We move stock racks through our picking halls by hand, and want machines to fetch and return them. We need a low-profile warehouse mobile robot that drives under a rack, lifts it and carries it away; we will run and repair the fleet ourselves.

1. Quantity: about 200 a year, at a middle price.
2. Load: lift 100 kg by 50 mm within 3 s, and hold it up if power fails. Half of the load, on its own, may also rest on one point at the front of the deck.
3. Space: racks leave 300 mm of height and 600 mm between their legs. The robot may be 900 mm long, like the racks, and must turn on the spot within a 1 m circle.
4. Mass: 50 kg, so that two people can carry it.
5. Mast: a separate mast, made for a 40 mm square socket, plugs in at the nose. It must stay still while a rack rises. With the robot parked on level floor, it may bear down with 100 kg.
6. Floor: dry, indoor, with ramps of 4 degrees. It must reach 1.2 m/s loaded.
7. People share the aisles. It must stop short of a standing person, stop when touched, and have a stop control at each end. The deck must not trap a hand or a finger.
8. Without power it must hold itself and its load on a ramp. One person must be able to free it and push it away on level floor.
9. Energy: 48 V, 8 hours on a charge, recharged within 2 hours. Our docks have two bars, centred 104 and 132 mm above the floor, that supply 12 A. It must also charge by cable.
10. Repairs: fuses reachable from outside, and the battery changed without dismantling the lifting gear. Panel controls must fit 22.3 mm holes, as we stock them.

## Design

**What the rack and the aisle leave**

The rack sets the height. I divide 275 mm into 55 mm below the body, 155 mm of body, a 40 mm slot for sensors and a 25 mm deck rim. That leaves 25 mm under a 300 mm rack. A 50 mm stroke then lifts the rack's feet 25 mm off the floor.

The load cases are 100 kg spread over the deck, 490 N on one point beside the mast, and 981 N straight down on the mast. With the robot's own mass near 57 kg, 157 kg must move on a ramp. The brief asks for 4 degrees; I size brakes and suspension for 5.

**Turning in one metre**

Two driven wheels on one axle steer by turning at different speeds. With the axle 300 mm behind the middle, the nose would sweep a circle of about 1.44 m. At mid-length the rounded corners sweep 0.88 m, so the axle goes there.

Geared motors beside the wheels are the cheaper drive. Two of them, each 120 mm long, need 240 mm end to end, and the frame's webs stand 224 mm apart where the battery must go. I put 48 V motors inside the wheels instead. Each gives 8 N m rated, which is 8 / 0.085 = 94 N at the tread, or 188 N for the pair. A loaded 4 degree climb takes 107 N of slope and about 31 N of rolling drag at 2%.

Each hub is turned aluminium with a bonded rubber tyre. The 42CrMo4 axle stands still, and its bore carries the leads.

**Keeping the driven wheels on the floor**

Four bought twin-wheel casters carry the payload. With 100 kg on the mast and no rack, the front pair takes (1,540 − 380) / 2 = 580 N each, against a rating of 80 kg. A full rack as well would bring that to about 820 N, which is over the rating.

If the driven wheels were rigid too, a 5 degree crest would put them 303 × sin 2.5° = 13 mm out of line with the casters. So each wheel trails on a milled aluminium rocker with about 14 mm of travel each way. A coil spring gives 117 N at 270 mm from the pivot, which is 117 × 270 / 210 = 150 N at the wheel. The wheel's own weight brings that to about 190 N.

The pivot lies ahead of the wheel and 78 mm above the floor, so braking forwards unloads the tyre to about 155 N. Grip is then 2 × 155 × 0.6 = 186 N. That holds 157 kg on 5 degrees, which pulls with 134 N.

**Fifty millimetres in half a turn**

A scissor lift in the middle would take the battery's place. Four screws would leave the middle free, but need a drive to every corner. I use two cross shafts with a crank at each end. A 25 mm throw gives exactly 50 mm in half a turn, and the load has no lever at either end.

Deck and load weigh about 1,055 N, so mid-stroke takes 1,055 × 0.025 = 26.4 N m. An 80:1 worm reducer rated 13 N m, through a 24:60 spur pair at 97%, gives 31.5 N m. The motor's 3,000 rpm becomes 15 rpm, or 2 s a stroke. The worm locks itself, so the deck stays up without power. A roller chain turns the rear shaft in step, with a tensioner in each run.

The crank rollers are 6000 bearings running in steel yokes under the deck. A half load on one front corner puts about 650 N on one roller. The rollers keep the deck level; four 16 mm posts in short acetal bushes take only side loads. Their 0.55 mm of play is why the seam round the mast seat is 2 mm.

**A deck with a mast through it**

The deck is a 2.5 mm aluminium plate on two 10 mm rails and five ribs, welded. It is notched at the nose. The mast seat stands in the notch on two cheeks bolted to the frame, so it stays put when the deck rises. A mast without a collar would drop through its open socket, so a 4 mm steel plate, held by four M4 screws, closes it 16 mm down. At worst, 981 N in the middle between screws 62 mm apart bends the plate with 981 × 0.062 / 4 = 15.2 N m. That is 130 MPa, and the steel yields at 235.

**Sheet metal at 200 a year**

This volume doesn't repay large moulds. The frame is laser-cut and bent steel: a 2 mm floor, 3 mm webs, and boxes that shut the casters off from the electrics. Tenons locate the webs in the floor for welding. The shell is one 2 mm aluminium band, rolled at its corners and welded shut. Recesses for controls are printed in nylon. Shafts, hubs and housings are turned, with bearing seats and their spigots cut in one chucking where they must agree.

**People, hands and fingers**

Two 270 degree safety scanners stand in the slot at opposite corners. From 1.2 m/s, loaded and going down 5 degrees, braking is (186 − 134) / 157 = 0.33 m/s², and the stop takes 2.36 m with 0.15 s of response. The field there is 2.6 m. Pressure-sensitive bumpers wrap nose and tail, and each end has a stop button. A safety edge under the deck's notch and a pad on each scanner stop a sinking deck that meets a hand.

A stop cuts all three motors through two contactors and lets the wheel brakes fall in. The computer stays on.

**Energy and cables**

Electronics take 60 W, lights and lift 4.5 W, and driving 27 W on average. At 91 W, 80% of a 960 Wh pack lasts 8.4 h, and 12 A restores those 16 Ah in about 1.4 h. The sprung brass contacts retreat flush with the shell, so the bumper and not the contact takes a wall.

Cables run in two floor ducts and in clips, and cross the webs in grommets. They have slack at rockers, contacts and deck.

**Building and repairing it**

The frame is welded and coated first. Wheels, casters, most of the electronics and the lift follow, then the battery and scanners, the dressed shell, mast seat and cover, and the deck last. The yokes are open to the rear: with the cranks turned back by 90 degrees and one plug pulled, the deck lifts off. The nose plate then slides forward, the cover lifts, and the battery comes out upwards once its strap is off. The lift drive stays in place. The power board's fuses sit behind a side hatch with four screws. A worn tyre is replaced with its hub, because it is bonded.

**Against the brief**

- Price: not costed yet, which must be done before release. The volume suits the chosen processes.
- Lift: met by calculation, 50 mm in 2 s with 31.5 N m against 26.4. A rack that leaves 300 mm rises by only 25 mm of that, though, and the buyer must say whether this is enough. The worm holds the load. The point load tips with 490 × 0.05 = 25 N m, against an estimated 52 holding the tail down while it stands on level floor. It bends the 63 by 10 mm rail ahead of the front yoke with 490 × 0.145 = 71 N m, or 68 MPa, against about 110 in welded 6061. How high such a load may stand in a hard stop has to be worked out, then tested.
- Space: met. Height is 275 mm, width 540 mm, length 806 mm over the contacts, and the turning circle 0.88 m.
- Mass: missed. Frame 13.5, wheels 9.2, battery 9, lift 7.2, deck 7.5, shell 6.4 and electronics 4 add up to about 57 kg. Without deck and battery, two people carry 57 − 7.5 − 9 = 40.5 kg: will that do for the buyer? An aluminium frame, 7 kg lighter, won't do: it would leave 52 − 7 × 9.81 × 0.3 = 31 N m to hold the tail down, and going down 4 degrees the point load on the raised deck tips with 490 × (0.05 + 0.325 × tan 4°) = 36.
- Mast: the seat stays still, which is met. Bearing 100 kg is missed: it tips with 48 N m against the same 52, so it holds only when parked and level, with almost no margin. A folding foot under the nose, ahead of the socket, must take this load to the floor, and bar driving while it is down. Its hinge and lock, its room beside camera and bumper, and the switch that bars driving have to be worked out. A mast carried while driving, or loaded together with a full rack, needs a lower limit, which has to be worked out from the mast's height and mass.
- Speed and ramps: met by calculation: 138 N at 1.2 m/s on 4 degrees takes 166 W of the motors' 400. Grip on the real floor, how tall a rack stays steady on a ramp, and whether a safety-rated camera sees the 2.6 m that this speed needs, are to be tested.
- People: missed. Stopping on touch is only partly provided, because the bumpers cover a band 55 to 75 mm above the floor and leave 188 mm open at each wheel. Hands are only partly protected too: away from the safety edge and the pads, the sinking deck leaves a gap of 39 mm, enough for a finger but short of the 100 mm that ISO 13854 asks for a hand. The rising deck closes the 25 mm under a rack, and nothing there feels a finger: a guard, or a limit on the lift's force until the deck meets the rack, has to be worked out before release. A safety edge round the deck's rim, clear of the scanners' view, must stop the wheels at a touch and the lift at a hand. Its profile, how it feels a fist that is already behind it, and its lead to the moving deck have to be worked out. The rest is to be tested. The scanners look out about 230 mm above the floor and miss anything lower, which is left to the camera and bumpers. The legs of a carried rack also cast shadows in their view. The camera must therefore be a safety-rated one that stops the robot, and where it can't see far enough, as in turns or in reverse, the robot must creep. Which camera fits the nose, how far it sees and how slow creeping has to be are still to be worked out. The model below has neither the rim's edge, nor such a camera, nor the mast's foot, nor protection for a finger under the rack, and all four hold up its release.
- Holding and release: holding is met by calculation. The brakes give 188 N and grip 186 N, or about 147 N with the wheels fully drooped, against 107 N on the ramp. Each brake has a hand release under its wheel arch. Pushing effort is to be tested.
- Energy: 8.4 h and 1.4 h are estimates, to be tested. Dock heights and charging socket are met.
- Repairs: partly met. Panel holes are 22.3 mm, and the board's fuses are behind the hatch, but the battery's own fuse is inside the pack. It stays there to guard the pack's leads. At 20 A it could blow together with a 15 A fuse on the board, so it has 30 A, twice the board's largest, and the ones behind the hatch blow first. The leads have 4 mm² of copper to suit. If a fault in them blows the pack's fuse, the pack must still come out, which stays open until the buyer agrees. The battery comes out from above, without undoing a screw of the lift. The lift has no hand drive, though, so if a pack fails outright the deck would have to be unscrewed from its yokes, through the holes in its top. A lead in the service kit, not in the model yet, is to avoid that: through the hatch, the failed pack's plug is pulled off the power board and a spare pack is joined there instead. The controller then runs only the lift, to turn the cranks.

design.py (build123d, millimetres) builds the pieces and their assembly, and ends with product, the parts list, where each made piece names the folder of its shop programs. Its other words: bodies: what moves as one, the first standing still; joins: how the copies of a body hold; joints: a tree, each at 0 in the pose drawn; stops: copies that meet at the end of a range; loops: pins that close a linkage; couples: gears, screws, belts and cables; rolls: how it runs on the floor; springs: their two ends; cables: drawn only; order: each copy with the way it comes from, and how far; show: about six seconds of the product at work; along: threaded on before the wire is fixed; carries: the load of its use; yearly: how many are made in a year; spec: the ratings, loads, sizes and flows of such a product; drives: what moves each axis; tools: tool points with their payload; unit: two parts of one bought reducer or screw. Part 1 of 4:

FILE: design.py
"""Low-profile warehouse robot: two hub motors on sprung rockers, four twin casters and a deck that lifts 100 kg by 50 mm.
The origin lies on the floor under the drive axle. The nose points to -x, the robot's left side to -y."""
import math
from functools import cache

from build123d import *


# ---------------------------------------------------------------- outside
length, width, corner_r = 780, 520, 100
shell_z, shell_top, shell_t = 55, 210, 2
arch_r, arch_foot = 81, 86
bumper_h, bumper_out, bumper_end_x = 20, 10, 94
bumper_lead_x, lead_hole_d = 170, 8
cover_t, cover_screw_x, cover_screw_y = 1.2, 243, 83
nose_plate_w = 195
nose_plate_end, cover_notch_w, cover_notch_end = -232, 150, -238  # the cover lifts off past the mast seat
tab_w, tab_l, tab_t, tab_inset, tab_screw_d = 30, 20, 3, 11, 5.2  # wide screw holes take up the scatter of the welded tabs
foot_tab_x, foot_tab_y = 135, 95
cup_z, cup_h, cup_r, cup_blend, cup_wall, cup_flange = 175, 49, 8, 7, 2, 5
panel_cup_y, panel_cup_w, button_pitch = 68, 90, 43
stop_cup_y, stop_cup_w = -88, 50
button_cup_depth, service_cup_depth, stop_cup_depth = 13, 28, 24
panel_hole = 22.3  # IEC 60947-5-1 panel cut-out
camera_z, bezel_w, bezel_h, window_w, window_h, window_t = 128, 92, 27, 80, 18, 2
camera_w, camera_h, camera_deep, camera_holes, camera_thread_l, camera_x = 90, 25, 25, 45, 3.5, -385
light_z, light_h, light_end_y, light_end_x, light_slant, light_tip_r = 94, 8, 147, 264, 7, 6
led_h, led_t, led_air, led_lap, led_lead_d = 10, 3, 0.5, 2, 5
diffuser_h, diffuser_t, diffuser_lap = 14, 1.5, 5  # the flange of a light guide, behind the shell
carrier_t, carrier_ear_t, carrier_ear_w, carrier_reach = 1.5, 3, 14, 25  # its screws stand so far beyond the light's ends
contact_z, contact_pitch, contact_w, contact_h, contact_out, contact_lead = 118, 28, 44, 10, 16, 1.5
contact_seat, contact_holes, contact_thread_l, spacer_d, spacer_bore, contact_washer_t = 6, 24, 11, 6, 4.3, 0.8
contact_travel = contact_out  # they give way until they are flush with the shell, so that the bumper takes a wall
contact_spring_d, contact_wire, contact_coils, contact_spring_free, contact_spring_l = 8.6, 0.7, 7, 30, 25  # two to a contact: 7 N at rest, 16 N level with the bumper
pad_w, pad_h, insulator_screw_y = 52, 20, 54
insulator_w, insulator_h, insulator_t, insulator_deep, insert_l = 124, 54, 10, 34, 6
hatch_x, hatch_z, hatch_w, hatch_h, hatch_r, hatch_holes = 210, 167, 154, 59, 5, (143, 33)
hatch_lap = 7
scanner_x, scanner_y, scanner_side, scanner_turn = 324, 203, 60, 45
scanner_z, scanner_base_h, scanner_holes = 162, 50, (30, 72)
scanner_plug_x, scanner_plug_pitch, scanner_plug_d, scanner_plug_l, scanner_socket_z = -42, 20, 15, 45, 16  # two M12 cordsets hang from its back
scanner_head_h, scanner_pad_d, scanner_pad_h, scanner_lead_x = 44, 54, 8, -33  # a safety pad lies on each scanner, behind the deck's rim
gap = 0.2  # play beside tenons and beside pieces that sit flush in the shell

# ---------------------------------------------------------------- deck and mast seat
deck_top, deck_t, rim_z, rim_t = 275, 2.5, 250, 2
rim_end_rise, rim_end_run = 8, 25
seat_l, seat_w, seat_t, seat_r, seat_gap = 83, 145, 16, 25, 2  # the seam takes the play of the deck on its posts
mast_x, mast_side, seat_hole_xs, seat_hole_y = -342, 40, (-342, -361), 49
seat_sink_d = 7.5
mast_corner_r = 3.5
socket_plate_l, socket_plate_w, socket_plate_t = 44, 80, 4  # closes the socket from below, between the pedestals
post_xs, post_y = (-64, 113), 88
yoke_xs, yoke_hole_ys = (-187, 248), (83, 101, 119)  # the front yokes use the outer two holes, the rear ones the inner two
deck_hole_d = 11
rail_t, rail_end_x, rail_ys, rail_sink, rail_hole_d = 10, 345, (72, 135), 4, 7  # posts and yokes are set in the wide holes
rail_nose_y, rail_taper_xs = 88, (-318, -292)  # the rails run on beside the mast seat to the rim
rail_slots = ((-346, 111.5, 60, 21), (-125, 103.5, 80, 24), (25, 103.5, 130, 39), (180, 103.5, 90, 39), (300, 103.5, 66, 39))  # x, y, length, width
edge_w, edge_h = 12, 18  # a safety edge under the deck's notch
edge_socket_y, edge_socket_d, edge_socket_h, edge_socket_l, edge_plug_h, edge_plug_l = -104, 10, 8, 12, 12, 22  # its M8 plug and socket on the front bridge
rib_t, rib_x, rib_pitch, rib_count = 3, -245, 133, 5
pedestal_t, pedestal_nose, pedestal_heel, pedestal_screw_xs = 12, -368, -243, (-268, -249)
pedestal_arm, pedestal_step, pedestal_foot = 12, 11, 16  # its arm stays above the front scanner's beam, its step below the safety edge

# ---------------------------------------------------------------- frame
floor_t, frame_t, bracket_t = 2, 3, 4
base_top = shell_z + floor_t
base_play = 1
web_y, web_xs, web_top, web_low = 112, (-302, 324), 203, 188
web_flange_xs, web_flange_y = (-150, 208), 135
web_tab_xs, tenon_l = (-235, 25, 170), 20
web_windows = ((-162, 88, 44, 36), (-104, 88, 44, 36), (-54, 88, 30, 36), (-60, 142, 40, 44), (52, 87, 30, 34), (25, 153, 60, 52), (182, 131, 52, 22), (301, 140, 26, 68))  # x, z, length, height
cable_ports, port_size, port_r = ((-122, 170), (0, 87), (180, 93)), (56, 34), 8  # cables pass the webs only here, in grommets
wheel_cut, brake_cut, clamp_cut = (92, 182), (47, 163), (30, 133)  # half length, inner edge; outside them and the caster towers the floor is closed
bridge_x, bridge_w, bridge_h = 302, 40, 22
front_bridge_x, front_bridge_w, front_bridge_h = -268, 64, 25
cross_bar_h, cross_bar_tab_y, cross_bar_end_y = 24, 60, 138
gusset_h, gusset_low = 44, 8
tower_ls, tower_room, tower_corner = (98, 110), 46, 0.3  # front and rear length; room beside the swivel; the welded gap at a corner
shelf_root_xs = (-302, -252)
camera_leg_xs = (-292, -272)
hanger_xs, hanger_z, hanger_h = (-273, -255), 173, 22
guard_t, guard_ys, guard_top, guard_r, guard_foot, guard_screw_y = 1.5, (181.5, 257), 187, 87, 22, 220

# ---------------------------------------------------------------- casters
caster_xs, caster_ys = (-322, 283), (165, 176)  # the swivels, front and rear; all wheels trail toward the tail
caster_d, caster_wheel_w, caster_blade, caster_hub_d = 60, 21, 4, 40
caster_h, caster_trail, caster_plate, caster_holes = 84, 22, 76, 60

# ---------------------------------------------------------------- hub motor: z runs outward from the hub's open end
axle_z, hub_y = 85, 200
tyre_w, crown_r, tread_count = 48, 32, 36
hub_d, hub_l, hub_cone_l, face_ring_d, face_ring_w = 128, 60, 57, 102, 3
face_rib_w, face_rib_angle, face_boss_d, face_dimple_d, face_depth = 3, 6, 23, 16, 4
magnet_d, magnet_z, magnet_l, hub_room_d, hub_room_l = 116, 12, 26, 110, 47
stator_d, stator_z, stator_l, stator_hub_z, stator_hub_l = 104, 14, 22, 20, 14
hub_screw_r, hub_screw_count = 61, 6
lid_t, lid_spigot_l, lid_boss_d, lid_boss_l, nose_d, nose_l, nose_flats, nose_flat_l = 4, 3, 42, 6, 40, 20, 36, 10
seal_d, seal_w, inner_bearing_z = 30, 5, -1
axle_d, axle_collar_d, axle_flat, axle_bore, axle_port_z, axle_port_d, port_sleeve_l = 20, 23.5, 8, 10, 13, 12, 6
gland_d, gland_l, axle_leads = 12, 8, ((-1.8, 1.4, 5), (1.6, -2.2, 2.5))  # motor and encoder lead as up, across and diameter
brake_d, brake_l, brake_magnet_l, brake_disc_z, brake_disc_t, brake_holes = 90, 27, 14, -17, 5, 72
lever_x, lever_z, lever_t, lever_w, lever_l, lever_grip, lever_swing = -49, -13, 4, 8, 84, 26, 12  # the hand release under the brake
lever_crank_x, lever_crank_l, lever_drop = 26, 10, 5  # the lever is cranked down, to stay under the floor when released at full bump
encoder_z, encoder_holes = 7.5, 62

# ---------------------------------------------------------------- suspension
# The frame stands on its four casters. Each drive wheel trails on a rocker, which a coil spring presses down: the wheel bears 190 N, and 150 to 230 N over its travel of 14 mm each way.
# Empty, and with the springs lifting it, the robot holds its tail down with 52 N m about the front wheels; 100 kg on the mast seat tips with 48, a rack's foot at the nose with 25.
rocker_y, rocker_w, rocker_arm, pivot_z, rocker_boss_r, rocker_top, rocker_tail = 150, 30, 210, 78, 15, 18, 76
rocker_belly, rocker_under, rocker_heel, rocker_step_x, rocker_step_l, rocker_heel_x = 15, 7.5, 2, -56, 12, 42  # its underside below the axle: ahead of it, at the clamp and at the tail
rocker_slots = ((-152, -2, 56, 13), (-85, 1, 56, 13))  # x, z, length, height
spring_x, spring_d, spring_wire, spring_coils, spring_free, spring_l = 60, 26, 2.5, 17, 148, 83  # 1.8 N/mm, 117 N as fitted
spring_pocket_d, spring_sink, rod_d, rod_l, rod_top, rod_hole_d, rod_washer_t = 26.6, 3, 8, 160, 200, 14, 1.6
spring_cap_d, spring_cap_t, spring_neck_l, spring_guide_d, spring_guide_l, spring_tip_d, spring_tip_l = 28, 5, 5, 18, 64, 16, 12
spring_seat_z = axle_z + rocker_top - spring_sink
cap_l, cap_t, cap_holes = 54, 10, (38, 15)
fork_gap, fork_l, pivot_thread, pivot_stud_l, pivot_nose = 37, 38, 10, 19, 6
buffer_x, buffer_d, buffer_h = -70, 20, 3
bush_d, bush_bore, bush_l, bush_flange_d, bush_flange_t = 20, 16, 12, 26, 3
bush_press, bush_closes, pin_press = 0.06, 0.04, 0.03  # on diameter: interference of a bush, what its bore loses by it, interference of a ground crank pin
run, bond, spigot_play = 0.05, 0.03, 0.12  # play on diameter: running fits, slip fits that take retaining compound or a key, the hub's lid

# ---------------------------------------------------------------- lift
stroke = 50
throw = stroke / 2
chain_pitch, chain_links, sprocket_teeth, chain_y = 9.525, 110, 18, 66  # ISO 606 06B-1
chain_slack = 0.3  # off the shafts' distance, so that the chain is never tight
chain_roller_d, chain_plate_h, chain_inner_w, chain_outer_w = 6.35, 8.2, 5.8, 12
tensioner_xs, tensioner_travel = (-120, 170), 25  # one in each run: the lower sets the rear cranks in step, the upper takes up the slack; each takes up 5 mm
shoe_d, shoe_bore, shoe_w, shoe_press, stud_d, stud_foot_l = 24, 12, 16, 0.1, 16, 6
sprocket_r = chain_pitch / 2 / math.sin(math.pi / sprocket_teeth)
sprocket_w, sprocket_hub_d, sprocket_hub_l = 5.2, 40, 22
shaft_z, front_shaft_x = 150, -188.5
shaft_xs = (front_shaft_x, front_shaft_x + (chain_links - sprocket_teeth) / 2 * chain_pitch - chain_slack)
shaft_d, journal_d, journal_y, shaft_end_d, crank_y = 20, 17, 107, 15, 126
shoulder_play = 0.4  # between a shaft's shoulder and its bearing, for the scatter of the welded webs
crank_t, crank_hub_r, crank_eye_r, crank_pin_d, crank_collar_d, crank_collar_l = 12, 15, 11, 10, 13, 5
washer_d, washer_t, washer_sink_d = 20, 4, 11.2
roller_w = 8
housing_d, housing_t, housing_spigot_d, housing_lip_d, housing_holes = 62, 7, 42, 28, 37
yoke_y, yoke_t, yoke_r, yoke_neck, yoke_head_h, track_h, yoke_tooling_zs = 144, 6, 10, 36, 44, 26.2, (45, 95)
yoke_back, track_back, yoke_hook, yoke_reach = -54, -41.5, 8, 32  # the track is open to the rear: with the cranks turned back by 90 degrees the deck lifts off
yoke_z = shaft_z - throw
rail_z = deck_top - deck_t - rail_t
post_d, post_l, post_flats, post_flat_l = 16, 155, 13, 10
guide_z, guide_h, guide_l, guide_nose, guide_holes = 170, 28, 44, 14, 30
guide_bore, guide_lead = 16.5, 1.5  # one short bush to a post, with 0.55 of play: a post may lean 2 degrees in it, and the rollers alone keep the deck level
# Each limit switch sees the lobe of a cam on the front lift shaft, from 15 degrees (0.9 mm of stroke) before dead centre to as far beyond it; nuts set its gap.
limit_ys, limit_gap, limit_tab_z, limit_tab_w = (81, 99), 1, 110, 28  # down, up
cam_t, cam_r, cam_lobe_r, cam_lobe_angle = 10, 16, 21, 15
module, pinion_teeth, gear_teeth, backlash, mesh_angle, worm_ratio = 1.5, 24, 60, 0.1, 30, 80
mesh_distance = module * (pinion_teeth + gear_teeth) / 2
pinion_x = front_shaft_x - mesh_distance * math.cos(math.radians(mesh_angle))
pinion_z = shaft_z - mesh_distance * math.sin(math.radians(mesh_angle))
gear_y, gear_w, gear_hub_d, gear_hub_l, gear_hole_d, gear_hole_r = 20, 12, 36, 22, 16, 30
pinion_w, pinion_collar_d, pinion_shank_d = 14, 20, 14
reducer_y, reducer_w, reducer_l, reducer_sleeve_l, worm_drop, reducer_flange_x = -20, 56, 80, 63, 30, 55
reducer_spigot_d, reducer_holes, reducer_foot_holes, reducer_foot_y = 55, 46, 40, 33  # size 30 output face: spigot 55, four M6 on a 65 mm circle
motor_side, motor_l, motor_holes, motor_shaft_d = 60, 120, 49.5, 11  # 60 mm servo flange, holes on a 70 mm circle

# ---------------------------------------------------------------- electrics
battery_size, battery_at = (240, 124, 146), (80, -8)
strap_w, strap_t, strap_foot, foam_t, foam_gap, foam_l, foam_pitch = 40, 2, 20, 5, 3.5, 30, 190  # the strap squeezes the foam by 30%
stop_l, stop_h = 140, 16
controller_size, controller_x = (105, 220, 54), 278
wheel_driver_size, wheel_driver_x = (97, 150, 31), -334
lift_driver_size, converter_size, side_unit_at = (118, 76, 34), (98, 74, 32), (25, 153)
contactor_size, contactor_xs, contactor_y = (36, 44, 48), (-204, -162), 214
precharge_size, precharge_at = (22, 44, 30), (-130, 204)
resistor_size, resistor_at = (50, 16, 16), (-110, 35)
relay_size, relay_at = (114, 45, 90), (-172, -214)
router_size, router_at = (74, 74, 25), (180, -197)
ear_l, ear_t = 10, 2
aerial_y, aerial_d, aerial_h, aerial_thread, aerial_stud_l = 60, 30, 14, 12, 14
duct_xs, duct_y, duct_w, duct_h, duct_t = (-246, 214), 94, 30, 20, 1.2
floor_clips = ((-212, 62, 0), (358, -162, 90), (358, 158, 90))  # x, y, turn
tower_clips = ((-344, -155, 90), (-324, 165, 90))  # on the front towers
guard_clip_ys = (-244, -221, 228, 247)
web_clips = {-web_y - frame_t: ((-120, 118), (32, 118), (92, 108), (142, 118)), -web_y: ((-36, 114),), web_y: ((-238, 104), (-146, 104), (-74, 104), (148, 120))}  # by face: x, z
board_size, board_t, board_at, board_holes = (136, 88), 1.6, (192, 152), (128, 80)
board_plugs = {"battery": (-48, 2), "drives": (-24, 2), "converter": (-2, 2), "charge": (16, 2), "socket": (33, 2), "contacts": (54, 2), "data": (8, -32),
               "front left": (24, -38), "front right": (34, -38), "rear left": (44, -38), "rear right": (54, -38)}
tray_y, tray_t, tray_leg_xs, tray_foot_l, standoff_l = 190, 2, (120, 220), 28, 8

# ---------------------------------------------------------------- standard sizes
CLEAR = {2.5: 2.9, 3: 3.4, 4: 4.5, 5: 5.5, 6: 6.6, 8: 9}
PITCH = {2.5: 0.45, 3: 0.5, 4: 0.7, 5: 0.8, 6: 1, 10: 1.5}
CLINCH = {2.5: (4.2, 6.3, 1.5), 3: (4.2, 6.3, 1.5), 4: (5.4, 7.9, 2), 5: (6.4, 8.7, 2), 6: (8.7, 11, 4)}  # hole, body, height
SOCKET_HEAD = {3: (5.5, 2.5), 4: (7, 3), 5: (8.5, 4), 6: (10, 5)}  # ISO 4762: head, key
BUTTON_HEAD = {2.5: (4.7, 1.4, 1.5), 3: (5.7, 1.65, 2), 4: (7.6, 2.2, 2.5)}  # ISO 7380: head, height, key
LOCK_NUT = {8: (13, 6.8, 9.2), 10: (16, 8.4, 11.4)}  # ISO 7040: flats, hexagon, height
BEARINGS = {6000: (10, 26, 8), 6003: (17, 35, 10), 6804: (20, 32, 7), 6902: (15, 28, 7)}
KEYSEAT = {5: 3, 6: 3.5}  # DIN 6885: depth in the shaft
KEYWAY = {5: 2.3, 6: 2.8}  # DIN 6885: depth in the hub
gear_key_l, crank_key_l, pinion_key_l, stator_key_l = 18, 10, 40, 12

X, Y, Z = Vector(1, 0, 0), Vector(0, 1, 0), Vector(0, 0, 1)
SIDES = ENDS = (-1, 1)  # left and right; nose and tail
BASE = (Align.CENTER, Align.CENTER, Align.MIN)
TOP = (Align.CENTER, Align.CENTER, Align.MAX)
shell_inner_x = length / 2 - shell_t
web_outer_y = web_y + frame_t
axle_end_z = rocker_y - rocker_w / 2 - hub_y
brake_z = axle_end_z + rocker_w
sleeve_end_y = reducer_y + reducer_sleeve_l / 2
reducer_face_y = reducer_y + reducer_w / 2
gear_key_ys = (gear_y + gear_hub_l / 2, chain_y + sprocket_w / 2 - sprocket_hub_l / 2 - 1)
shaft_end_y = crank_y + crank_t - 0.5
pinion_shank_l = reducer_sleeve_l - 1
hanger_y = reducer_face_y + bracket_t
spacer_l = insulator_deep + shell_t - contact_seat
fork_outer_y = rocker_y + fork_gap / 2 + bracket_t
tensioner_zs = [shaft_z + s * (sprocket_r - (chain_plate_h + shoe_d) / 2) for s in SIDES]
stud_l = web_y - chain_y - shoe_w / 2
tower_top = caster_h + frame_t
led_inset = shell_t + diffuser_t + led_air + led_t


# ================================================================ sketches and features that many pieces share
def facing(point, z_dir, x_dir=None):
    """The plane at point whose z looks along z_dir."""
    return Plane(point, x_dir or (Y if abs(Vector(z_dir).X) > 0.9 else X), z_dir)


def grid(dx, dy, x=0, y=0):
    return [(x + i * dx / 2, y + j * dy / 2) for i in (-1, 1) for j in (-1, 1)]


def pair(dx, dy, x=0, y=0):
    return [(x + i * dx / 2, y + i * dy / 2) for i in (-1, 1)]


def ring(radius, count, start=0):
    return [tuple(Vector(radius, 0).rotate(Axis.Z, start + 360 * i / count))[:2] for i in range(count)]


def outline(plane, points, r=0):
    """A closed polygon; a third number in a point is the radius of that corner."""
    with BuildSketch(plane) as sketch:
        with BuildLine():
            Polyline(*[p[:2] for p in points], close=True)
        make_face()
        for p in points:
            if radius := p[2] if len(p) > 2 else r:
                fillet(sketch.vertices().sort_by_distance((*p[:2], 0))[0], radius)
    return sketch.sketch


def half_section(*points):
    """The section (radius, z) of a turned piece."""
    return outline(Plane.XZ, points)


def bent(plane, points, t, r):
    """The section of a sheet with square bends of inner radius r, or of a point's third number. points run along one face, with the metal to their left."""
    path = [Vector(p[:2]) for p in points]
    ways = [(b - a).normalized() for a, b in zip(path, path[1:])]
    lefts = [Z.cross(way) * t for way in ways]
    near, far = [(*points[0], 0)], [(*tuple(path[0] + lefts[0])[:2], 0)]
    for i in range(1, len(path) - 1):
        turns_left, radius = ways[i - 1].cross(ways[i]).Z > 0, (*points[i], r)[2]
        near.append((*points[i][:2], radius + t * turns_left))
        far.append((*tuple(path[i] + lefts[i - 1] + lefts[i])[:2], radius + t * (not turns_left)))
    return outline(plane, near + [(*points[-1], 0), (*tuple(path[-1] + lefts[-1])[:2], 0)] + far[::-1])


def windows(plane, rectangles, r):
    """Rounded rectangles (x, y, length, height); they end in half rounds where r is too large for them."""
    with BuildSketch(plane) as sketch:
        for x, y, l, h in rectangles:
            with Locations((x, y)):
                if 2 * r >= h:
                    SlotOverall(l, h)
                else:
                    RectangleRounded(l, h, r)
    return sketch.sketch


def upright_slots(plane, points, w, travel):
    with BuildSketch(plane) as sketch:
        with Locations(*points):
            SlotCenterToCenter(travel, w, rotation=90)
    return sketch.sketch


def band(z, outer, inner):
    """The robot's plan between two lines that lie so far inside the shell's outer face."""
    with BuildSketch(Plane.XY.offset(z)) as sketch:
        for inset, mode in ((outer, Mode.ADD), (inner, Mode.SUBTRACT)):
            RectangleRounded(length - 2 * inset, width - 2 * inset, corner_r - inset, mode=mode)
    return sketch.sketch


def holes(plane, points, d, depth):
    """Holes that go into the piece from plane, against its z."""
    with Locations(plane), Locations(*points):
        Cylinder(d / 2, depth, align=TOP, mode=Mode.SUBTRACT)


def blind_threads(plane, points, d, depth):
    holes(plane, points, d, depth)
    holes(plane, points, d - PITCH[d], depth + 3 * PITCH[d])


def seat(bearing):
    return BEARINGS[bearing][1] + bond, BEARINGS[bearing][2]


def keyseat(plane, w, l):
    extrude(windows(plane, [(0, 0, l, w)], w), -KEYSEAT[w], mode=Mode.SUBTRACT)


def keyway(bore, w, l, z=0):
    """A hub's keyway toward +x."""
    with Locations((0, 0, z)):
        Box(bore / 2 + KEYWAY[w], w, l, align=(Align.MIN, Align.CENTER, Align.MIN), mode=Mode.SUBTRACT)


def hexagon(flats, z=0):
    with BuildSketch(Plane.XY.offset(z)) as sketch:
        RegularPolygon(flats / 2, 6, major_radius=False)
    return sketch.sketch


def involute_wheel(teeth, z=0):
    """Spur teeth of 20 degrees, one of them on +x."""
    pitch_r = module * teeth / 2
    base_r, tip_r, root_r = pitch_r * math.cos(math.radians(20)), pitch_r + module, pitch_r - 1.25 * module
    involute = lambda r: math.tan(math.acos(base_r / r)) - math.acos(base_r / r) if r > base_r else 0
    half = lambda r: (math.pi * module - 2 * backlash) / 4 / pitch_r + involute(pitch_r) - involute(r)
    polar = lambda r, a: Vector(r * math.cos(a), r * math.sin(a), z)
    flank = [root_r + (tip_r - root_r) * i / 6 for i in range(7)]
    step = 2 * math.pi / teeth
    edges = []
    for a in (step * i for i in range(teeth)):
        edges += [Edge.make_spline([polar(r, a - half(r)) for r in flank]),
                  Edge.make_three_point_arc(polar(tip_r, a - half(tip_r)), polar(tip_r, a), polar(tip_r, a + half(tip_r))),
                  Edge.make_spline([polar(r, a + half(r)) for r in flank[::-1]]),
                  Edge.make_three_point_arc(polar(root_r, a + half(root_r)), polar(root_r, a + step / 2), polar(root_r, a + step - half(root_r)))]
    return Face(Wire(edges))


def side_plane(y):
    """Upright along the robot, with x and z as its coordinates. It looks toward -y."""
    return Plane.XZ.offset(-y)


def end_plane(x):
    """Upright across the robot, with y and z as its coordinates. It looks toward +x."""
    return Plane.YZ.offset(x)


def level(z):
    return Plane.XY.offset(z)


# ================================================================ hole patterns that two pieces share
caster_centres = [(x, s * y) for x, y in zip(caster_xs, caster_ys) for s in SIDES]
tower_legs = [p for k, (x, y) in enumerate(caster_centres) for p in pair(tower_ls[k // 2] - frame_t, 0, x, y)]
cross_bar_xs = (tower_legs[1][0], tower_legs[4][0])
spring_rods = pair(0, 2 * rocker_y, spring_x)
tab_x, tab_y = length / 2 - tab_inset, width / 2 - tab_inset
cover_screws = grid(2 * tab_x, 2 * cover_screw_y) + [(i * cover_screw_x, s * tab_y) for i in (-1, 0, 1) for s in SIDES]
shell_screws = grid(2 * tab_x, 2 * foot_tab_y) + grid(2 * foot_tab_x, 2 * tab_y)
carrier_screws = [(light_end_x - carrier_reach, tab_y), (tab_x, light_end_y - carrier_reach)]
light_screws = [(e * x, s * y) for e in ENDS for s in SIDES for x, y in carrier_screws]
post_centres = [(x, s * post_y) for x in post_xs for s in SIDES]
yoke_screws = [(x, s * y) for x, ys in zip(yoke_xs, (yoke_hole_ys[1:], yoke_hole_ys[:2])) for s in SIDES for y in ys]
seat_screws = [(x, s * seat_hole_y) for x in seat_hole_xs for s in SIDES]
plate_screws = grid(24, 62, mast_x)
pedestal_screws = [(x, s * seat_hole_y) for s in SIDES for x in pedestal_screw_xs]
aerials = pair(0, 2 * aerial_y, bridge_x)
edge_socket_at = (front_bridge_x, edge_socket_y)
housing_screws = [p for x in shaft_xs for p in grid(housing_holes, housing_holes, x, shaft_z)]
guide_screws = [p for x in post_xs for p in pair(guide_holes, 0, x, guide_z + guide_h / 2)]
side_unit_holes = (80, 56)
side_unit_screws = grid(*side_unit_holes, *side_unit_at)
camera_leg_screws = [(x, camera_z) for x in camera_leg_xs]
reducer_foot_screws = pair(reducer_foot_holes, 0, pinion_x, reducer_foot_y)
hanger_screws = [(x, hanger_z) for x in hanger_xs]
guard_screws = [p for s in SIDES for p in pair(2 * wheel_cut[0] + guard_foot + 4, 0, 0, s * guard_screw_y)]
strap_screws = pair(battery_size[0] + 1 + 2 * strap_foot - 13, 0, *battery_at)
tray_screws = pair(tray_leg_xs[1] - tray_leg_xs[0] - 30, 0, sum(tray_leg_xs) / 2, tray_y + tray_foot_l - 10)
board_screws = grid(*board_holes) + pair(0, board_holes[1])
controller_ears = grid(controller_size[0] + ear_l, 120)
wheel_driver_ears = grid(46, wheel_driver_size[1] + ear_l)
contactor_ears, precharge_ears, relay_ears, router_ears = [pair(0, size[1] + ear_l) for size in (contactor_size, precharge_size, relay_size, router_size)]
resistor_ears = pair(resistor_size[0] + ear_l, 0)
floor_units = [(controller_ears, (controller_x, 0)), (wheel_driver_ears, (wheel_driver_x, 0)), *[(contactor_ears, (x, contactor_y)) for x in contactor_xs],
               (precharge_ears, precharge_at), (resistor_ears, resistor_at), (relay_ears, relay_at), (router_ears, router_at)]
unit_screws = [(x + u, y + v) for ears, (x, y) in floor_units for u, v in ears]
battery_stop_ys = [battery_at[1] + s * (battery_size[1] + 1 + frame_t) / 2 for s in SIDES]
scanner_planes = [Plane((e * scanner_x, e * scanner_y, scanner_z), e * X.rotate(Axis.Z, scanner_turn), Z) for e in ENDS]


# ================================================================ welded frame
def make_base_plate():
    inset = shell_t + base_play
    tenons = [(x, s * (web_y + frame_t / 2)) for x in web_tab_xs for s in SIDES] + [(battery_at[0], y) for y in battery_stop_ys]
    with BuildPart() as base:
        with BuildSketch():
            RectangleRounded(length - 2 * inset, width - 2 * inset, corner_r - inset)
            for half, inner in (wheel_cut, brake_cut, clamp_cut):
                with Locations(*pair(0, 2 * inner + width)):
                    RectangleRounded(2 * half, width, 8 if half == wheel_cut[0] else 3, mode=Mode.SUBTRACT)
            for l, x, y in zip(tower_ls, caster_xs, caster_ys):
                with Locations(*pair(0, 2 * y, x)):
                    RectangleRounded(l - 2 * frame_t, 2 * tower_room, 12, mode=Mode.SUBTRACT)
            with Locations(*tenons):
                Rectangle(tenon_l + gap, frame_t + gap, mode=Mode.SUBTRACT)
            with Locations(*tower_legs, *[p for x in cross_bar_xs for p in pair(0, 2 * cross_bar_tab_y, x)]):
                Rectangle(frame_t + gap, tenon_l + gap, mode=Mode.SUBTRACT)
            with Locations(*reducer_foot_screws):  # slots, to set the gears' backlash
                SlotOverall(CLEAR[5] + 3, CLEAR[5], mode=Mode.SUBTRACT)
        extrude(amount=floor_t)
        top = level(floor_t)
        holes(top, shell_screws, tab_screw_d, floor_t)
        holes(top, tray_screws + guard_screws, CLEAR[4], floor_t)
        holes(top, strap_screws, CLINCH[5][0], floor_t)
        holes(top, spring_rods, CLEAR[rod_d], floor_t)
        holes(top, unit_screws, 3, floor_t)
    return base.part


@cache
def make_web_right():
    (x0, x1), (f0, f1) = web_xs, web_flange_xs
    nose, tail = [x + e * l / 2 for e, x, l in zip(ENDS, caster_xs, tower_ls)]  # its low ends close the caster towers
    fold_z = web_top - 2 * frame_t
    front_cheek, rear_cheek = front_bridge_x + front_bridge_w / 2 + 4, bridge_x - bridge_w / 2 - 4
    tenons = [p for x in web_tab_xs for p in ((x - tenon_l / 2, base_top), (x - tenon_l / 2, shell_z), (x + tenon_l / 2, shell_z), (x + tenon_l / 2, base_top))]
    edge = [(x0, tower_top, 6), (nose, tower_top, 2), (nose, base_top), *tenons, (tail, base_top), (tail, tower_top, 2), (x1, tower_top, 6),
            (x1, web_top, 2), (rear_cheek, web_top, 2), (rear_cheek, web_low, 3), (f1, web_low, 3), (f1, fold_z),
            (f0, fold_z), (f0, web_low, 3), (front_cheek, web_low, 3), (front_cheek, web_top, 2), (x0, web_top, 2)]
    face = side_plane(web_y)
    with BuildPart() as web:
        extrude(outline(face, edge), frame_t, dir=Y)
        extrude(bent(end_plane(f0), [(web_outer_y, fold_z - 1), (web_outer_y, web_top - frame_t), (web_flange_y, web_top - frame_t)], frame_t, frame_t), f1 - f0, dir=X)
        fillet(web.edges().filter_by(Axis.Z).group_by(Axis.Y)[-1], 3)
        with BuildSketch(face):  # keyholes: the shafts drop in, the housings' spigots close them
            with Locations(*[(x, shaft_z) for x in shaft_xs]):
                Circle((housing_spigot_d + gap) / 2)
                Rectangle(shaft_d + 2, web_top - shaft_z, align=(Align.CENTER, Align.MIN))
        extrude(amount=-frame_t, mode=Mode.SUBTRACT)
        extrude(windows(face, [*web_windows, *[(*p, *port_size) for p in cable_ports]], port_r), -frame_t, mode=Mode.SUBTRACT)
        with BuildSketch(face), Locations((front_shaft_x, limit_tab_z + frame_t / 2)):
            Rectangle(tenon_l + gap, frame_t + gap)
        extrude(amount=-frame_t, mode=Mode.SUBTRACT)
        tensioner_slots = [(x, z + s * tensioner_travel / 2) for s, x, z in zip(SIDES, tensioner_xs, tensioner_zs)]
        extrude(upright_slots(face, tensioner_slots, CLEAR[6], tensioner_travel), -frame_t, mode=Mode.SUBTRACT)
        holes(face, [(-rocker_arm, pivot_z)], 28, frame_t)  # the way in for the pivot nut
        holes(face, guide_screws, CLEAR[5], frame_t)
        holes(face, side_unit_screws + camera_leg_screws, CLEAR[4], frame_t)
        holes(face, housing_screws, 3, frame_t)
    return web.part


def make_web_left():
    with BuildPart() as web:
        add(make_web_right())
        mirror(about=Plane.XZ, mode=Mode.REPLACE)
    return web.part


def channel(w, h):
    return bent(Plane.XZ, [(w / 2, -h), (w / 2, 0), (-w / 2, 0), (-w / 2, -h)], frame_t, frame_t)


def make_front_bridge():
    with BuildPart() as bridge:
        extrude(channel(front_bridge_w, front_bridge_h), web_y, both=True)
        holes(Plane.XY, [(x - front_bridge_x, y) for x, y in pedestal_screws], CLINCH[6][0], frame_t)
        holes(Plane.XY, [(0, edge_socket_y)], 8.5, frame_t)
    return bridge.part


def make_bridge():
    with BuildPart() as bridge:
        extrude(channel(bridge_w, bridge_h), web_y, both=True)
        holes(Plane.XY, pair(0, 2 * aerial_y), aerial_thread + 0.5, frame_t)
    return bridge.part


def make_cross_bar():
    """Under the floor, from a caster tower to its twin."""
    t = tenon_l / 2
    half = [(cross_bar_tab_y - t, 0), (cross_bar_tab_y - t, floor_t), (cross_bar_tab_y + t, floor_t), (cross_bar_tab_y + t, 0), (cross_bar_end_y, 0), (cross_bar_end_y, -6, 3), (web_y, -cross_bar_h, 20)]
    with BuildPart() as bar:
        extrude(outline(Plane.XY, half + [(-p[0], *p[1:]) for p in half[::-1]]), frame_t / 2, both=True)
    return bar.part


def make_hanger():
    """The lug in the front bridge that takes the pinion's thrust off the floor."""
    left, right = [front_bridge_x + s * (front_bridge_w / 2 - frame_t - 0.3) for s in SIDES]
    top, low = shell_top - frame_t, hanger_z - hanger_h / 2
    edge = [(hanger_xs[0] - 10, low, 4), (right, low, 4), (right, top - 4), (right - 4, top), (left + 4, top), (left, top - 4), (left, shell_top - front_bridge_h, 4)]
    face = side_plane(hanger_y)
    with BuildPart() as hanger:
        extrude(outline(face, edge), frame_t, dir=Y)
        extrude(windows(face, [(*p, 10, 7) for p in hanger_screws], 7), -frame_t, mode=Mode.SUBTRACT)  # slots, to set the gears' backlash
    return hanger.part


def caster_tower(l, y):
    """A box over a caster that shuts its well off from the electrics: three sides are folded down, and the web is the fourth."""
    w, h, inner = l / 2, tower_top - base_top, web_outer_y - y
    flat_w, flat_y, wall_h = w - 2 * frame_t, tower_room - frame_t, h - 2 * frame_t - 0.5
    with BuildPart() as tower:
        extrude(bent(side_plane(inner), [(w, 0), (w, h), (-w, h), (-w, 0)], frame_t, frame_t), flat_y - inner, dir=Y)
        extrude(bent(Plane.YZ, [(tower_room + frame_t, 0), (tower_room + frame_t, h), (0, h)], frame_t, frame_t), flat_w, both=True)
        with Locations((0, tower_room + frame_t / 2)):
            Box(l - 2 * frame_t, frame_t, wall_h, align=BASE)
        with Locations(*pair(l - frame_t, 0, 0, tower_room - tower_corner)):
            Box(frame_t, tenon_l, wall_h, align=(Align.CENTER, Align.MAX, Align.MIN))
        with Locations(*pair(l - frame_t, 0)):
            Box(frame_t, tenon_l, floor_t, align=TOP)
        holes(level(h), grid(caster_holes, caster_holes), CLINCH[6][0], frame_t)
    return tower.part


def make_front_tower():
    return caster_tower(tower_ls[0], caster_ys[0])


def make_rear_tower():
    return caster_tower(tower_ls[1], caster_ys[1])


def make_limit_tab():
    """Holds both limit switches under the front lift shaft; its tenon sits in the right web."""
    w, t, tip = limit_tab_w / 2, tenon_l / 2, limit_ys[0] - 8
    with BuildPart() as tab:
        extrude(outline(Plane.XY, [(w, tip, 5), (w, web_y), (t, web_y), (t, web_outer_y), (-t, web_outer_y), (-t, web_y), (-w, web_y), (-w, tip, 5)]), frame_t, dir=Z)
        holes(level(frame_t), [(0, y) for y in limit_ys], 8.5, frame_t)
    return tab.part


def make_scanner_stand():
    back, h, w = -scanner_side / 2 - frame_t, scanner_z - tower_top, scanner_holes[1] + 12
    with BuildPart() as stand:
        extrude(bent(Plane.XZ, [(23, 0), (back, 0), (back, -h)], frame_t, frame_t), w / 2, both=True)
        fillet(stand.edges().filter_by(Axis.Z).group_by(Axis.X)[-1], 5)
        extrude(windows(end_plane(back), [(0, -h / 2, 54, 40)], 8), frame_t, mode=Mode.SUBTRACT)
        holes(Plane.XY, grid(*scanner_holes), 3, frame_t)
    return stand.part


def make_scanner_shelf():
    """Holds the front scanner above the swinging caster; in the scanner's own coordinates."""
    w = scanner_holes[1] / 2 + 6
    root = [tuple(scanner_planes[0].to_local_coords(Vector(x, -web_outer_y, scanner_z)))[:2] for x in shelf_root_xs]
    with BuildPart() as shelf:
        extrude(outline(Plane.XY, [root[0], (23, -w, 5), (23, w, 5), (scanner_plug_x - 12, w, 20), root[1]]), frame_t, dir=-Z)
        extrude(windows(Plane.XY, [(scanner_plug_x / 2, 0, 24 - scanner_plug_x, 50)], 8), -frame_t, mode=Mode.SUBTRACT)
        holes(Plane.XY, grid(*scanner_holes), 3, frame_t)
    return shelf.part


def make_pivot_fork():
    w, h = fork_gap / 2 + bracket_t, pivot_z - base_top
    with BuildPart() as fork:
        extrude(bent(Plane.YZ, [(-w, h + fork_l / 2 - 2), (-w, 0), (w, 0), (w, h + fork_l / 2 - 2)], bracket_t, bracket_t), fork_l / 2, both=True)
        fillet(fork.edges().filter_by(Axis.Y).group_by(Axis.Z)[-1], 14)
        holes(facing((0, w, h), Y), [(0, 0)], bush_bore, bracket_t)
        holes(facing((0, -w, h), -Y), [(0, 0)], pivot_thread, bracket_t)
    return fork.part


def make_gusset():
    """Ties the floor to a web at the pivot fork and at the spring rod."""
    l = fork_outer_y - web_outer_y
    with BuildPart() as gusset:
        extrude(outline(Plane.XY, [(0, 0), (l, 0), (l, gusset_low, 3), (0, gusset_h)]), frame_t / 2, both=True)
    return gusset.part


def make_battery_stop():
    l, t = stop_l / 2, tenon_l / 2
    with BuildPart() as stop:
        extrude(outline(Plane.XY, [(-l, 0), (-t, 0), (-t, -floor_t), (t, -floor_t), (t, 0), (l, 0), (l, stop_h, 4), (-l, stop_h, 4)]), frame_t, dir=Z)
    return stop.part


# ================================================================ brackets
def make_battery_strap():
    l, h = (battery_size[0] + 1) / 2, battery_size[2] + foam_gap
    with BuildPart() as strap:
        extrude(bent(Plane.XZ, [(-l - strap_foot, 0), (-l, 0), (-l, h), (l, h), (l, 0), (l + strap_foot, 0)], strap_t, strap_t), strap_w / 2, both=True)
        fillet(strap.edges().filter_by(Axis.Z).filter_by(lambda e: e.length < 3), 4)
        holes(level(strap_t), [(x - battery_at[0], 0) for x, _ in strap_screws], CLEAR[5], strap_t)
    return strap.part


def make_battery_pad():
    with BuildPart() as pad:
        extrude(windows(Plane.XY, [(0, 0, foam_l, strap_w - 4)], 4), foam_t)
    return pad.part


def make_wheel_guard():
    """The band of a wheel's housing, from the floor over the tyre to the floor."""
    l, h, (y0, y1) = wheel_cut[0], guard_top - base_top, guard_ys
    with BuildPart() as guard:
        extrude(bent(side_plane(y0), [(-l - guard_foot, 0), (-l, 0), (-l, h, guard_r), (l, h, guard_r), (l, 0), (l + guard_foot, 0)], guard_t, guard_t), y1 - y0, dir=Y)
        fillet(guard.edges().filter_by(Axis.Z).filter_by(lambda e: e.length < 2), 4)
        holes(level(guard_t), guard_screws[2:], CLINCH[4][0], guard_t)
    return guard.part


def make_guard_wall():
    """Closes the housing toward the inside; the brake rises and falls in its notch."""
    l, h, r = wheel_cut[0] + guard_t, guard_top + guard_t - base_top, guard_r + guard_t
    w, top = brake_d / 2 + 3, guard_top - axle_z + brake_d / 2 - base_top
    with BuildPart() as wall:
        extrude(outline(Plane.XY, [(l, 0), (l, h, r), (-l, h, r), (-l, 0), (-w, 0), (-w, top, w - 1), (w, top, w - 1), (w, 0)]), guard_t, dir=Z)
    return wall.part


def make_camera_bracket():
    back, end, h = camera_x + camera_deep, camera_leg_xs[1] + 9, 26
    with BuildPart() as bracket:
        extrude(bent(Plane.XY, [(end, web_y), (back, web_y), (back, -web_y), (end, -web_y)], frame_t, frame_t), h / 2, both=True)
        fillet(bracket.edges().filter_by(Axis.Y).group_by(Axis.X)[-1], 4)
        holes(facing((back, 0, 0), -X), pair(camera_holes, 0), CLEAR[3], frame_t)
        holes(facing((back, 0, 0), -X), [(0, 0)], 12, frame_t)  # for the camera's plug
        holes(side_plane(-web_y), [(x, 0) for x in camera_leg_xs], CLINCH[4][0], 2 * web_y)
    return bracket.part


def make_board_tray():
    (x0, x1), (x, z) = tray_leg_xs, board_at
    right, low, top, fold = x + board_size[0] / 2 + 4, z - board_size[1] / 2 - 4, z + board_size[1] / 2 + 4, base_top + 2 * tray_t
    with BuildPart() as tray:
        extrude(outline(side_plane(tray_y), [(x0, fold), (x1, fold), (x1, low, 6), (right, low, 4), (right, top, 4), (x0, top, 4)]), tray_t, dir=Y)
        extrude(bent(end_plane(x0), [(tray_y, fold + 1), (tray_y, base_top), (tray_y + tray_foot_l, base_top)], tray_t, tray_t), x1 - x0, dir=X)
        fillet(tray.edges().filter_by(Axis.Z).group_by(Axis.Y)[-1], 4)
        extrude(windows(side_plane(tray_y), [((x0 + x1) / 2, 86, 70, 26)], 8), -tray_t, mode=Mode.SUBTRACT)
        holes(side_plane(tray_y), [(x + u, z + v) for u, v in board_screws], CLINCH[3][0], tray_t)
        holes(level(base_top + tray_t), tray_screws, CLINCH[4][0], tray_t)
    return tray.part


def make_board():
    with BuildPart() as board:
        extrude(windows(Plane.XY, [(0, 0, *board_size)], 2), board_t)
        holes(level(board_t), board_screws, 3.2, board_t)
    return board.part


def make_reducer_bracket():
    top = hanger_z + hanger_h / 2 - base_top
    face = Plane((0, 0, pinion_z - base_top), X, -Y)
    with BuildPart() as bracket:
        extrude(bent(Plane.YZ, [(0, top), (0, 0), (reducer_foot_y - reducer_face_y + 12, 0)], bracket_t, bracket_t), reducer_l / 2, both=True)
        fillet(bracket.edges().filter_by(Axis.Y).group_by(Axis.Z)[-1] + bracket.edges().filter_by(Axis.Z).group_by(Axis.Y)[-1], 8)
        holes(face, [(0, 0)], reducer_spigot_d + gap, bracket_t)
        with BuildSketch(face):  # the screw holes open into the bore
            with PolarLocations(reducer_holes / math.sqrt(2) - 5, 4, 45):
                SlotCenterToCenter(10, CLEAR[6])
        extrude(amount=-bracket_t, mode=Mode.SUBTRACT)
        holes(face, [(x - pinion_x, z - pinion_z) for x, z in hanger_screws], CLINCH[6][0], bracket_t)
        holes(level(bracket_t), pair(reducer_foot_holes, 0, 0, reducer_foot_y - reducer_face_y), CLINCH[5][0], bracket_t)
    return bracket.part


def make_pedestal():
    """One of the two cheeks that carry the mast seat on the front bridge."""
    top, ledge, step_x = deck_top - seat_t, shell_top + pedestal_foot, seat_l - length / 2 - 2
    toe, ledge_x = front_bridge_x - front_bridge_w / 2, pedestal_screw_xs[0] - 10
    edge = [(pedestal_nose, top, 2), (pedestal_nose, top - pedestal_arm, 4), (-scanner_x, top - pedestal_arm, 8), (4 - scanner_x, ledge + 4, 12), (toe, shell_top),
            (pedestal_heel, shell_top), (pedestal_heel, ledge), (ledge_x, ledge, 6), (ledge_x - 14, top - pedestal_step, 6), (step_x, top - pedestal_step, 6), (step_x, top)]
    with BuildPart() as pedestal:
        extrude(outline(side_plane(0), edge), pedestal_t / 2, both=True)
        holes(level(top), [(x, 0) for x in seat_hole_xs], 4, pedestal_arm)
        holes(level(ledge), [(x, 0) for x in pedestal_screw_xs], rail_hole_d, pedestal_foot)
    return pedestal.part


# ================================================================ hub motor
def make_tyre():
    r, w = axle_z, tyre_w / 2
    shoulder = r - crown_r + math.sqrt(crown_r ** 2 - w ** 2)
    with BuildPart() as tyre:
        with BuildSketch(Plane.XZ) as section:
            with BuildLine():
                Polyline((shoulder, -w), (hub_d / 2, -w), (hub_d / 2, w), (shoulder, w))
                ThreePointArc((shoulder, w), (r, 0), (shoulder, -w))
            make_face()
            fillet(section.vertices().group_by(Axis.X)[-1], 12)
        revolve(axis=Axis.Z)
        with Locations((0, 0, -w), (0, 0, w)), PolarLocations(r, tread_count):  # sipes in both shoulders
            Box(12, 2, 2 * w - 16, mode=Mode.SUBTRACT)
    return tyre.part


def face_pockets(z):
    """The three fields between the ribs of the hub's face."""
    with BuildSketch(level(z)) as sketch:
        Circle(face_ring_d / 2 - face_ring_w)
        Circle(face_boss_d / 2, mode=Mode.SUBTRACT)
        with PolarLocations(face_ring_d / 4, 3):
            Rectangle(face_ring_d / 2, face_rib_w, mode=Mode.SUBTRACT)
        fillet(sketch.vertices(), 3.2)
    return sketch.sketch


def make_hub():
    seat_d, seat_l = seat(6902)
    r, magnet_end, seat_end = hub_d / 2, magnet_z + magnet_l, hub_room_l + seat_l
    with BuildPart() as hub:
        revolve(half_section((0, hub_l), (face_ring_d / 2, hub_l), (face_ring_d / 2, hub_cone_l), (r, tyre_w), (r, 0.5), (r - 0.5, 0),
                             (magnet_d / 2 + 0.5, 0), (magnet_d / 2, 0.5), (magnet_d / 2, magnet_end), (hub_room_d / 2, magnet_end), (hub_room_d / 2, hub_room_l),
                             (seat_d / 2 + 0.5, hub_room_l), (seat_d / 2, hub_room_l + 0.5), (seat_d / 2, seat_end), (11, seat_end), (11, seat_end + 0.5), (0, seat_end + 0.5)), Axis.Z)
        extrude(face_pockets(hub_l), -face_depth, mode=Mode.SUBTRACT)
        holes(level(hub_l), [(0, 0)], face_dimple_d, face_depth - 1)
        blind_threads(facing((0, 0, 0), -Z), ring(hub_screw_r, hub_screw_count), 3, 8)
    return hub.part


def make_hub_lid():
    seat_d, _ = seat(6804)
    spigot_r, throat_r = (magnet_d - spigot_play) / 2, 13
    with BuildPart() as lid:
        revolve(half_section((nose_d / 2 - 0.5, -nose_l), (nose_d / 2, 0.5 - nose_l), (nose_d / 2, -lid_t), (hub_d / 2, -lid_t), (hub_d / 2, 0), (spigot_r, 0),
                             (spigot_r, lid_spigot_l - 0.5), (spigot_r - 0.5, lid_spigot_l), (lid_boss_d / 2, lid_spigot_l), (lid_boss_d / 2, lid_boss_l - 0.5), (lid_boss_d / 2 - 0.5, lid_boss_l),
                             (seat_d / 2 + 0.5, lid_boss_l), (seat_d / 2, lid_boss_l - 0.5), (seat_d / 2, inner_bearing_z), (throat_r, inner_bearing_z),
                             (throat_r, seal_w - nose_l), (seal_d / 2, seal_w - nose_l), (seal_d / 2, 0.5 - nose_l), (seal_d / 2 + 0.5, -nose_l)), Axis.Z)
        with Locations(level(-nose_l)), Locations(*pair(0, nose_flats + 10)):  # flats that drive the brake disc
            Box(nose_d, 10, nose_flat_l, align=BASE, mode=Mode.SUBTRACT)
        holes(Plane.XY, ring(hub_screw_r, hub_screw_count), CLEAR[3], lid_t)
    return lid.part

def make_axle():  # +x is up
    r, collar_z = (axle_d - bond) / 2, inner_bearing_z + BEARINGS[6804][2]
    tip_r, tip_z = (BEARINGS[6902][0] - bond) / 2, hub_room_l - 0.2  # this shoulder stands back, so that the two bearings aren't forced apart
    seat_end, tip_end = stator_hub_z + stator_hub_l + 2, hub_room_l + BEARINGS[6902][2]
    with BuildPart() as axle:
        revolve(half_section((0, axle_end_z), (r - 1, axle_end_z), (r, axle_end_z + 1), (r, collar_z), (axle_collar_d / 2, collar_z), (axle_collar_d / 2, stator_hub_z),
                             (r, stator_hub_z), (r, seat_end - 1), (r - 1, seat_end), (r - 1, tip_z), (tip_r, tip_z), (tip_r, tip_end - 0.5), (tip_r - 0.5, tip_end), (0, tip_end)), Axis.Z)
        with Locations((-axle_flat, 0, axle_end_z)):
            Box(r, axle_d, rocker_w, align=(Align.MAX, Align.CENTER, Align.MIN), mode=Mode.SUBTRACT)
        holes(facing((0, 0, axle_end_z), -Z), [(0, 0)], axle_bore, axle_port_z + axle_port_d / 2 - axle_end_z)
        holes(facing((0, 0, axle_end_z), -Z), [(0, 0)], gland_d, gland_l)
        holes(facing((axle_collar_d / 2, 0, axle_port_z), X), [(0, 0)], axle_port_d, axle_collar_d / 2)
        keyseat(Plane((axle_d / 2, 0, stator_hub_z + 1 + stator_key_l / 2), Z, X), 6, stator_key_l)
    return axle.part


# ================================================================ suspension
rocker_pivot = (-rocker_arm, pivot_z - axle_z)


def rocker_outline(y):
    (x, z), r = rocker_pivot, rocker_boss_r
    edge = [(x - r, z - r, r - 1), (x + r, z - r, 20), (x + 3 * r, -rocker_belly, 20), (rocker_step_x, -rocker_belly, 6), (rocker_step_x + rocker_step_l, -rocker_under, 12),
            (rocker_heel_x, -rocker_under, 6), (rocker_heel_x + rocker_step_l, -rocker_heel, 12), (rocker_tail, -rocker_heel, 2), (rocker_tail, rocker_top, 2),
            (rocker_step_x, rocker_top, 20), (x - r, z + r, r - 1)]
    with BuildSketch(side_plane(y)) as sketch:
        add(outline(Plane.XY, edge))
        Circle(axle_d / 2, mode=Mode.SUBTRACT)
        Rectangle(axle_d, axle_d, align=(Align.CENTER, Align.MAX), mode=Mode.SUBTRACT)
    return sketch.sketch


def make_rocker():
    face, top = side_plane(-rocker_w / 2), level(rocker_top)
    with BuildPart() as rocker:
        extrude(rocker_outline(-rocker_w / 2), rocker_w, dir=Y)
        extrude(windows(face, rocker_slots, 7), -rocker_w, mode=Mode.SUBTRACT)
        holes(face, [rocker_pivot], bush_d, rocker_w)
        holes(face, pair(brake_holes, 0), CLEAR[5], rocker_w)
        holes(top, grid(*cap_holes), 6, rocker_top + rocker_under)
        holes(top, [(spring_x, 0)], spring_pocket_d, spring_sink)
        holes(top, [(spring_x, 0)], rod_hole_d, rocker_top + rocker_under)
    return rocker.part


def make_wheel_spring():  # the coils are drawn as the tube that they fill
    with BuildPart() as spring:
        Cylinder(spring_d / 2, spring_l, align=BASE)
        Hole(spring_d / 2 - spring_wire)
    return spring.part


def make_spring_cap():
    """The spring's upper seat, under the nut that sets the wheel's load. Its stem guides the coils, and its tip ends the rocker's rise."""
    bore, neck, r, tip = CLEAR[rod_d] / 2, spring_d / 2 - spring_wire - gap, spring_guide_d / 2, spring_tip_d / 2
    with BuildPart() as cap:
        revolve(half_section((bore, spring_cap_t), (spring_cap_d / 2, spring_cap_t), (spring_cap_d / 2, 0), (neck, 0), (neck, -spring_neck_l), (r, r - neck - spring_neck_l),
                             (r, spring_tip_l - spring_guide_l), (tip, -spring_guide_l), (bore, -spring_guide_l)), Axis.Z)
    return cap.part


def make_clamp_cap():
    with BuildPart() as cap:
        Box(cap_l, rocker_w, cap_t, align=TOP)
        holes(Plane.XY, grid(*cap_holes), CLEAR[6], cap_t)
    return cap.part


def make_bush():
    r, bore = (bush_d + bush_press) / 2, (bush_bore + bush_closes) / 2
    with BuildPart() as bush:
        revolve(half_section((bore + 0.4, bush_flange_t), (bush_flange_d / 2, bush_flange_t), (bush_flange_d / 2, 0), (r, 0), (r, 0.5 - bush_l), (r - 0.5, -bush_l),
                             (bore + 0.4, -bush_l), (bore, 0.4 - bush_l), (bore, bush_flange_t - 0.4)), Axis.Z)
    return bush.part


pivot_l = fork_gap + bracket_t + pivot_nose
pivot_flats = 13


def make_pivot_pin():
    r, stud = (bush_bore - run) / 2, pivot_thread / 2
    with BuildPart() as pin:
        revolve(half_section((0, -pivot_stud_l), (stud - 1, -pivot_stud_l), (stud, 1 - pivot_stud_l), (stud, 0), (r - 0.5, 0), (r, 0.5), (r, pivot_l - 0.5), (r - 0.5, pivot_l), (0, pivot_l)), Axis.Z)
        with Locations(level(pivot_l)), Locations(*pair(0, pivot_flats + 6)):  # for a spanner
            Box(bush_bore, 6, pivot_nose - 1, align=TOP, mode=Mode.SUBTRACT)
    return pin.part


# ================================================================ lift
end_thread_l = 12


def make_lift_shaft():  # z runs to the robot's right, the keys lie toward +x
    end, journal, body, shoulder = (shaft_end_d - bond) / 2, (journal_d - bond) / 2, (shaft_d - run) / 2, journal_y - shoulder_play
    steps = [(end - 0.5, shaft_end_y), (end, shaft_end_y - 0.5), (end, crank_y), (journal - 0.3, crank_y), (journal, crank_y - 0.3),
             (journal, shoulder), (body - 0.3, shoulder), (body, shoulder - 0.3)]
    with BuildPart() as shaft:
        revolve(half_section((0, shaft_end_y), *steps, *[(r, -z) for r, z in steps[::-1]], (0, -shaft_end_y)), Axis.Z)
        for z in gear_key_ys:
            keyseat(Plane((shaft_d / 2, 0, z), Z, X), 6, gear_key_l)
        for s in SIDES:  # open to the shaft's end
            keyseat(Plane((shaft_end_d / 2, 0, s * shaft_end_y), Z, X), 5, 2 * crank_key_l)
            blind_threads(facing((0, 0, s * shaft_end_y), s * Z), [(0, 0)], 5, end_thread_l)
    return shaft.part


def make_bearing_housing():
    seat_d, seat_l = seat(6003)
    mouth, spigot = journal_y - web_outer_y, housing_spigot_d / 2
    with BuildPart() as housing:
        revolve(half_section((seat_d / 2 + 0.5, mouth), (spigot - 0.5, mouth), (spigot, mouth + 0.5), (spigot, 0), (housing_d / 2, 0), (housing_d / 2, housing_t),
                             (housing_lip_d / 2, housing_t), (housing_lip_d / 2, mouth + seat_l), (seat_d / 2, mouth + seat_l), (seat_d / 2, mouth + 0.5)), Axis.Z)
        holes(level(housing_t), grid(housing_holes, housing_holes), CLEAR[3], housing_t)
    return housing.part
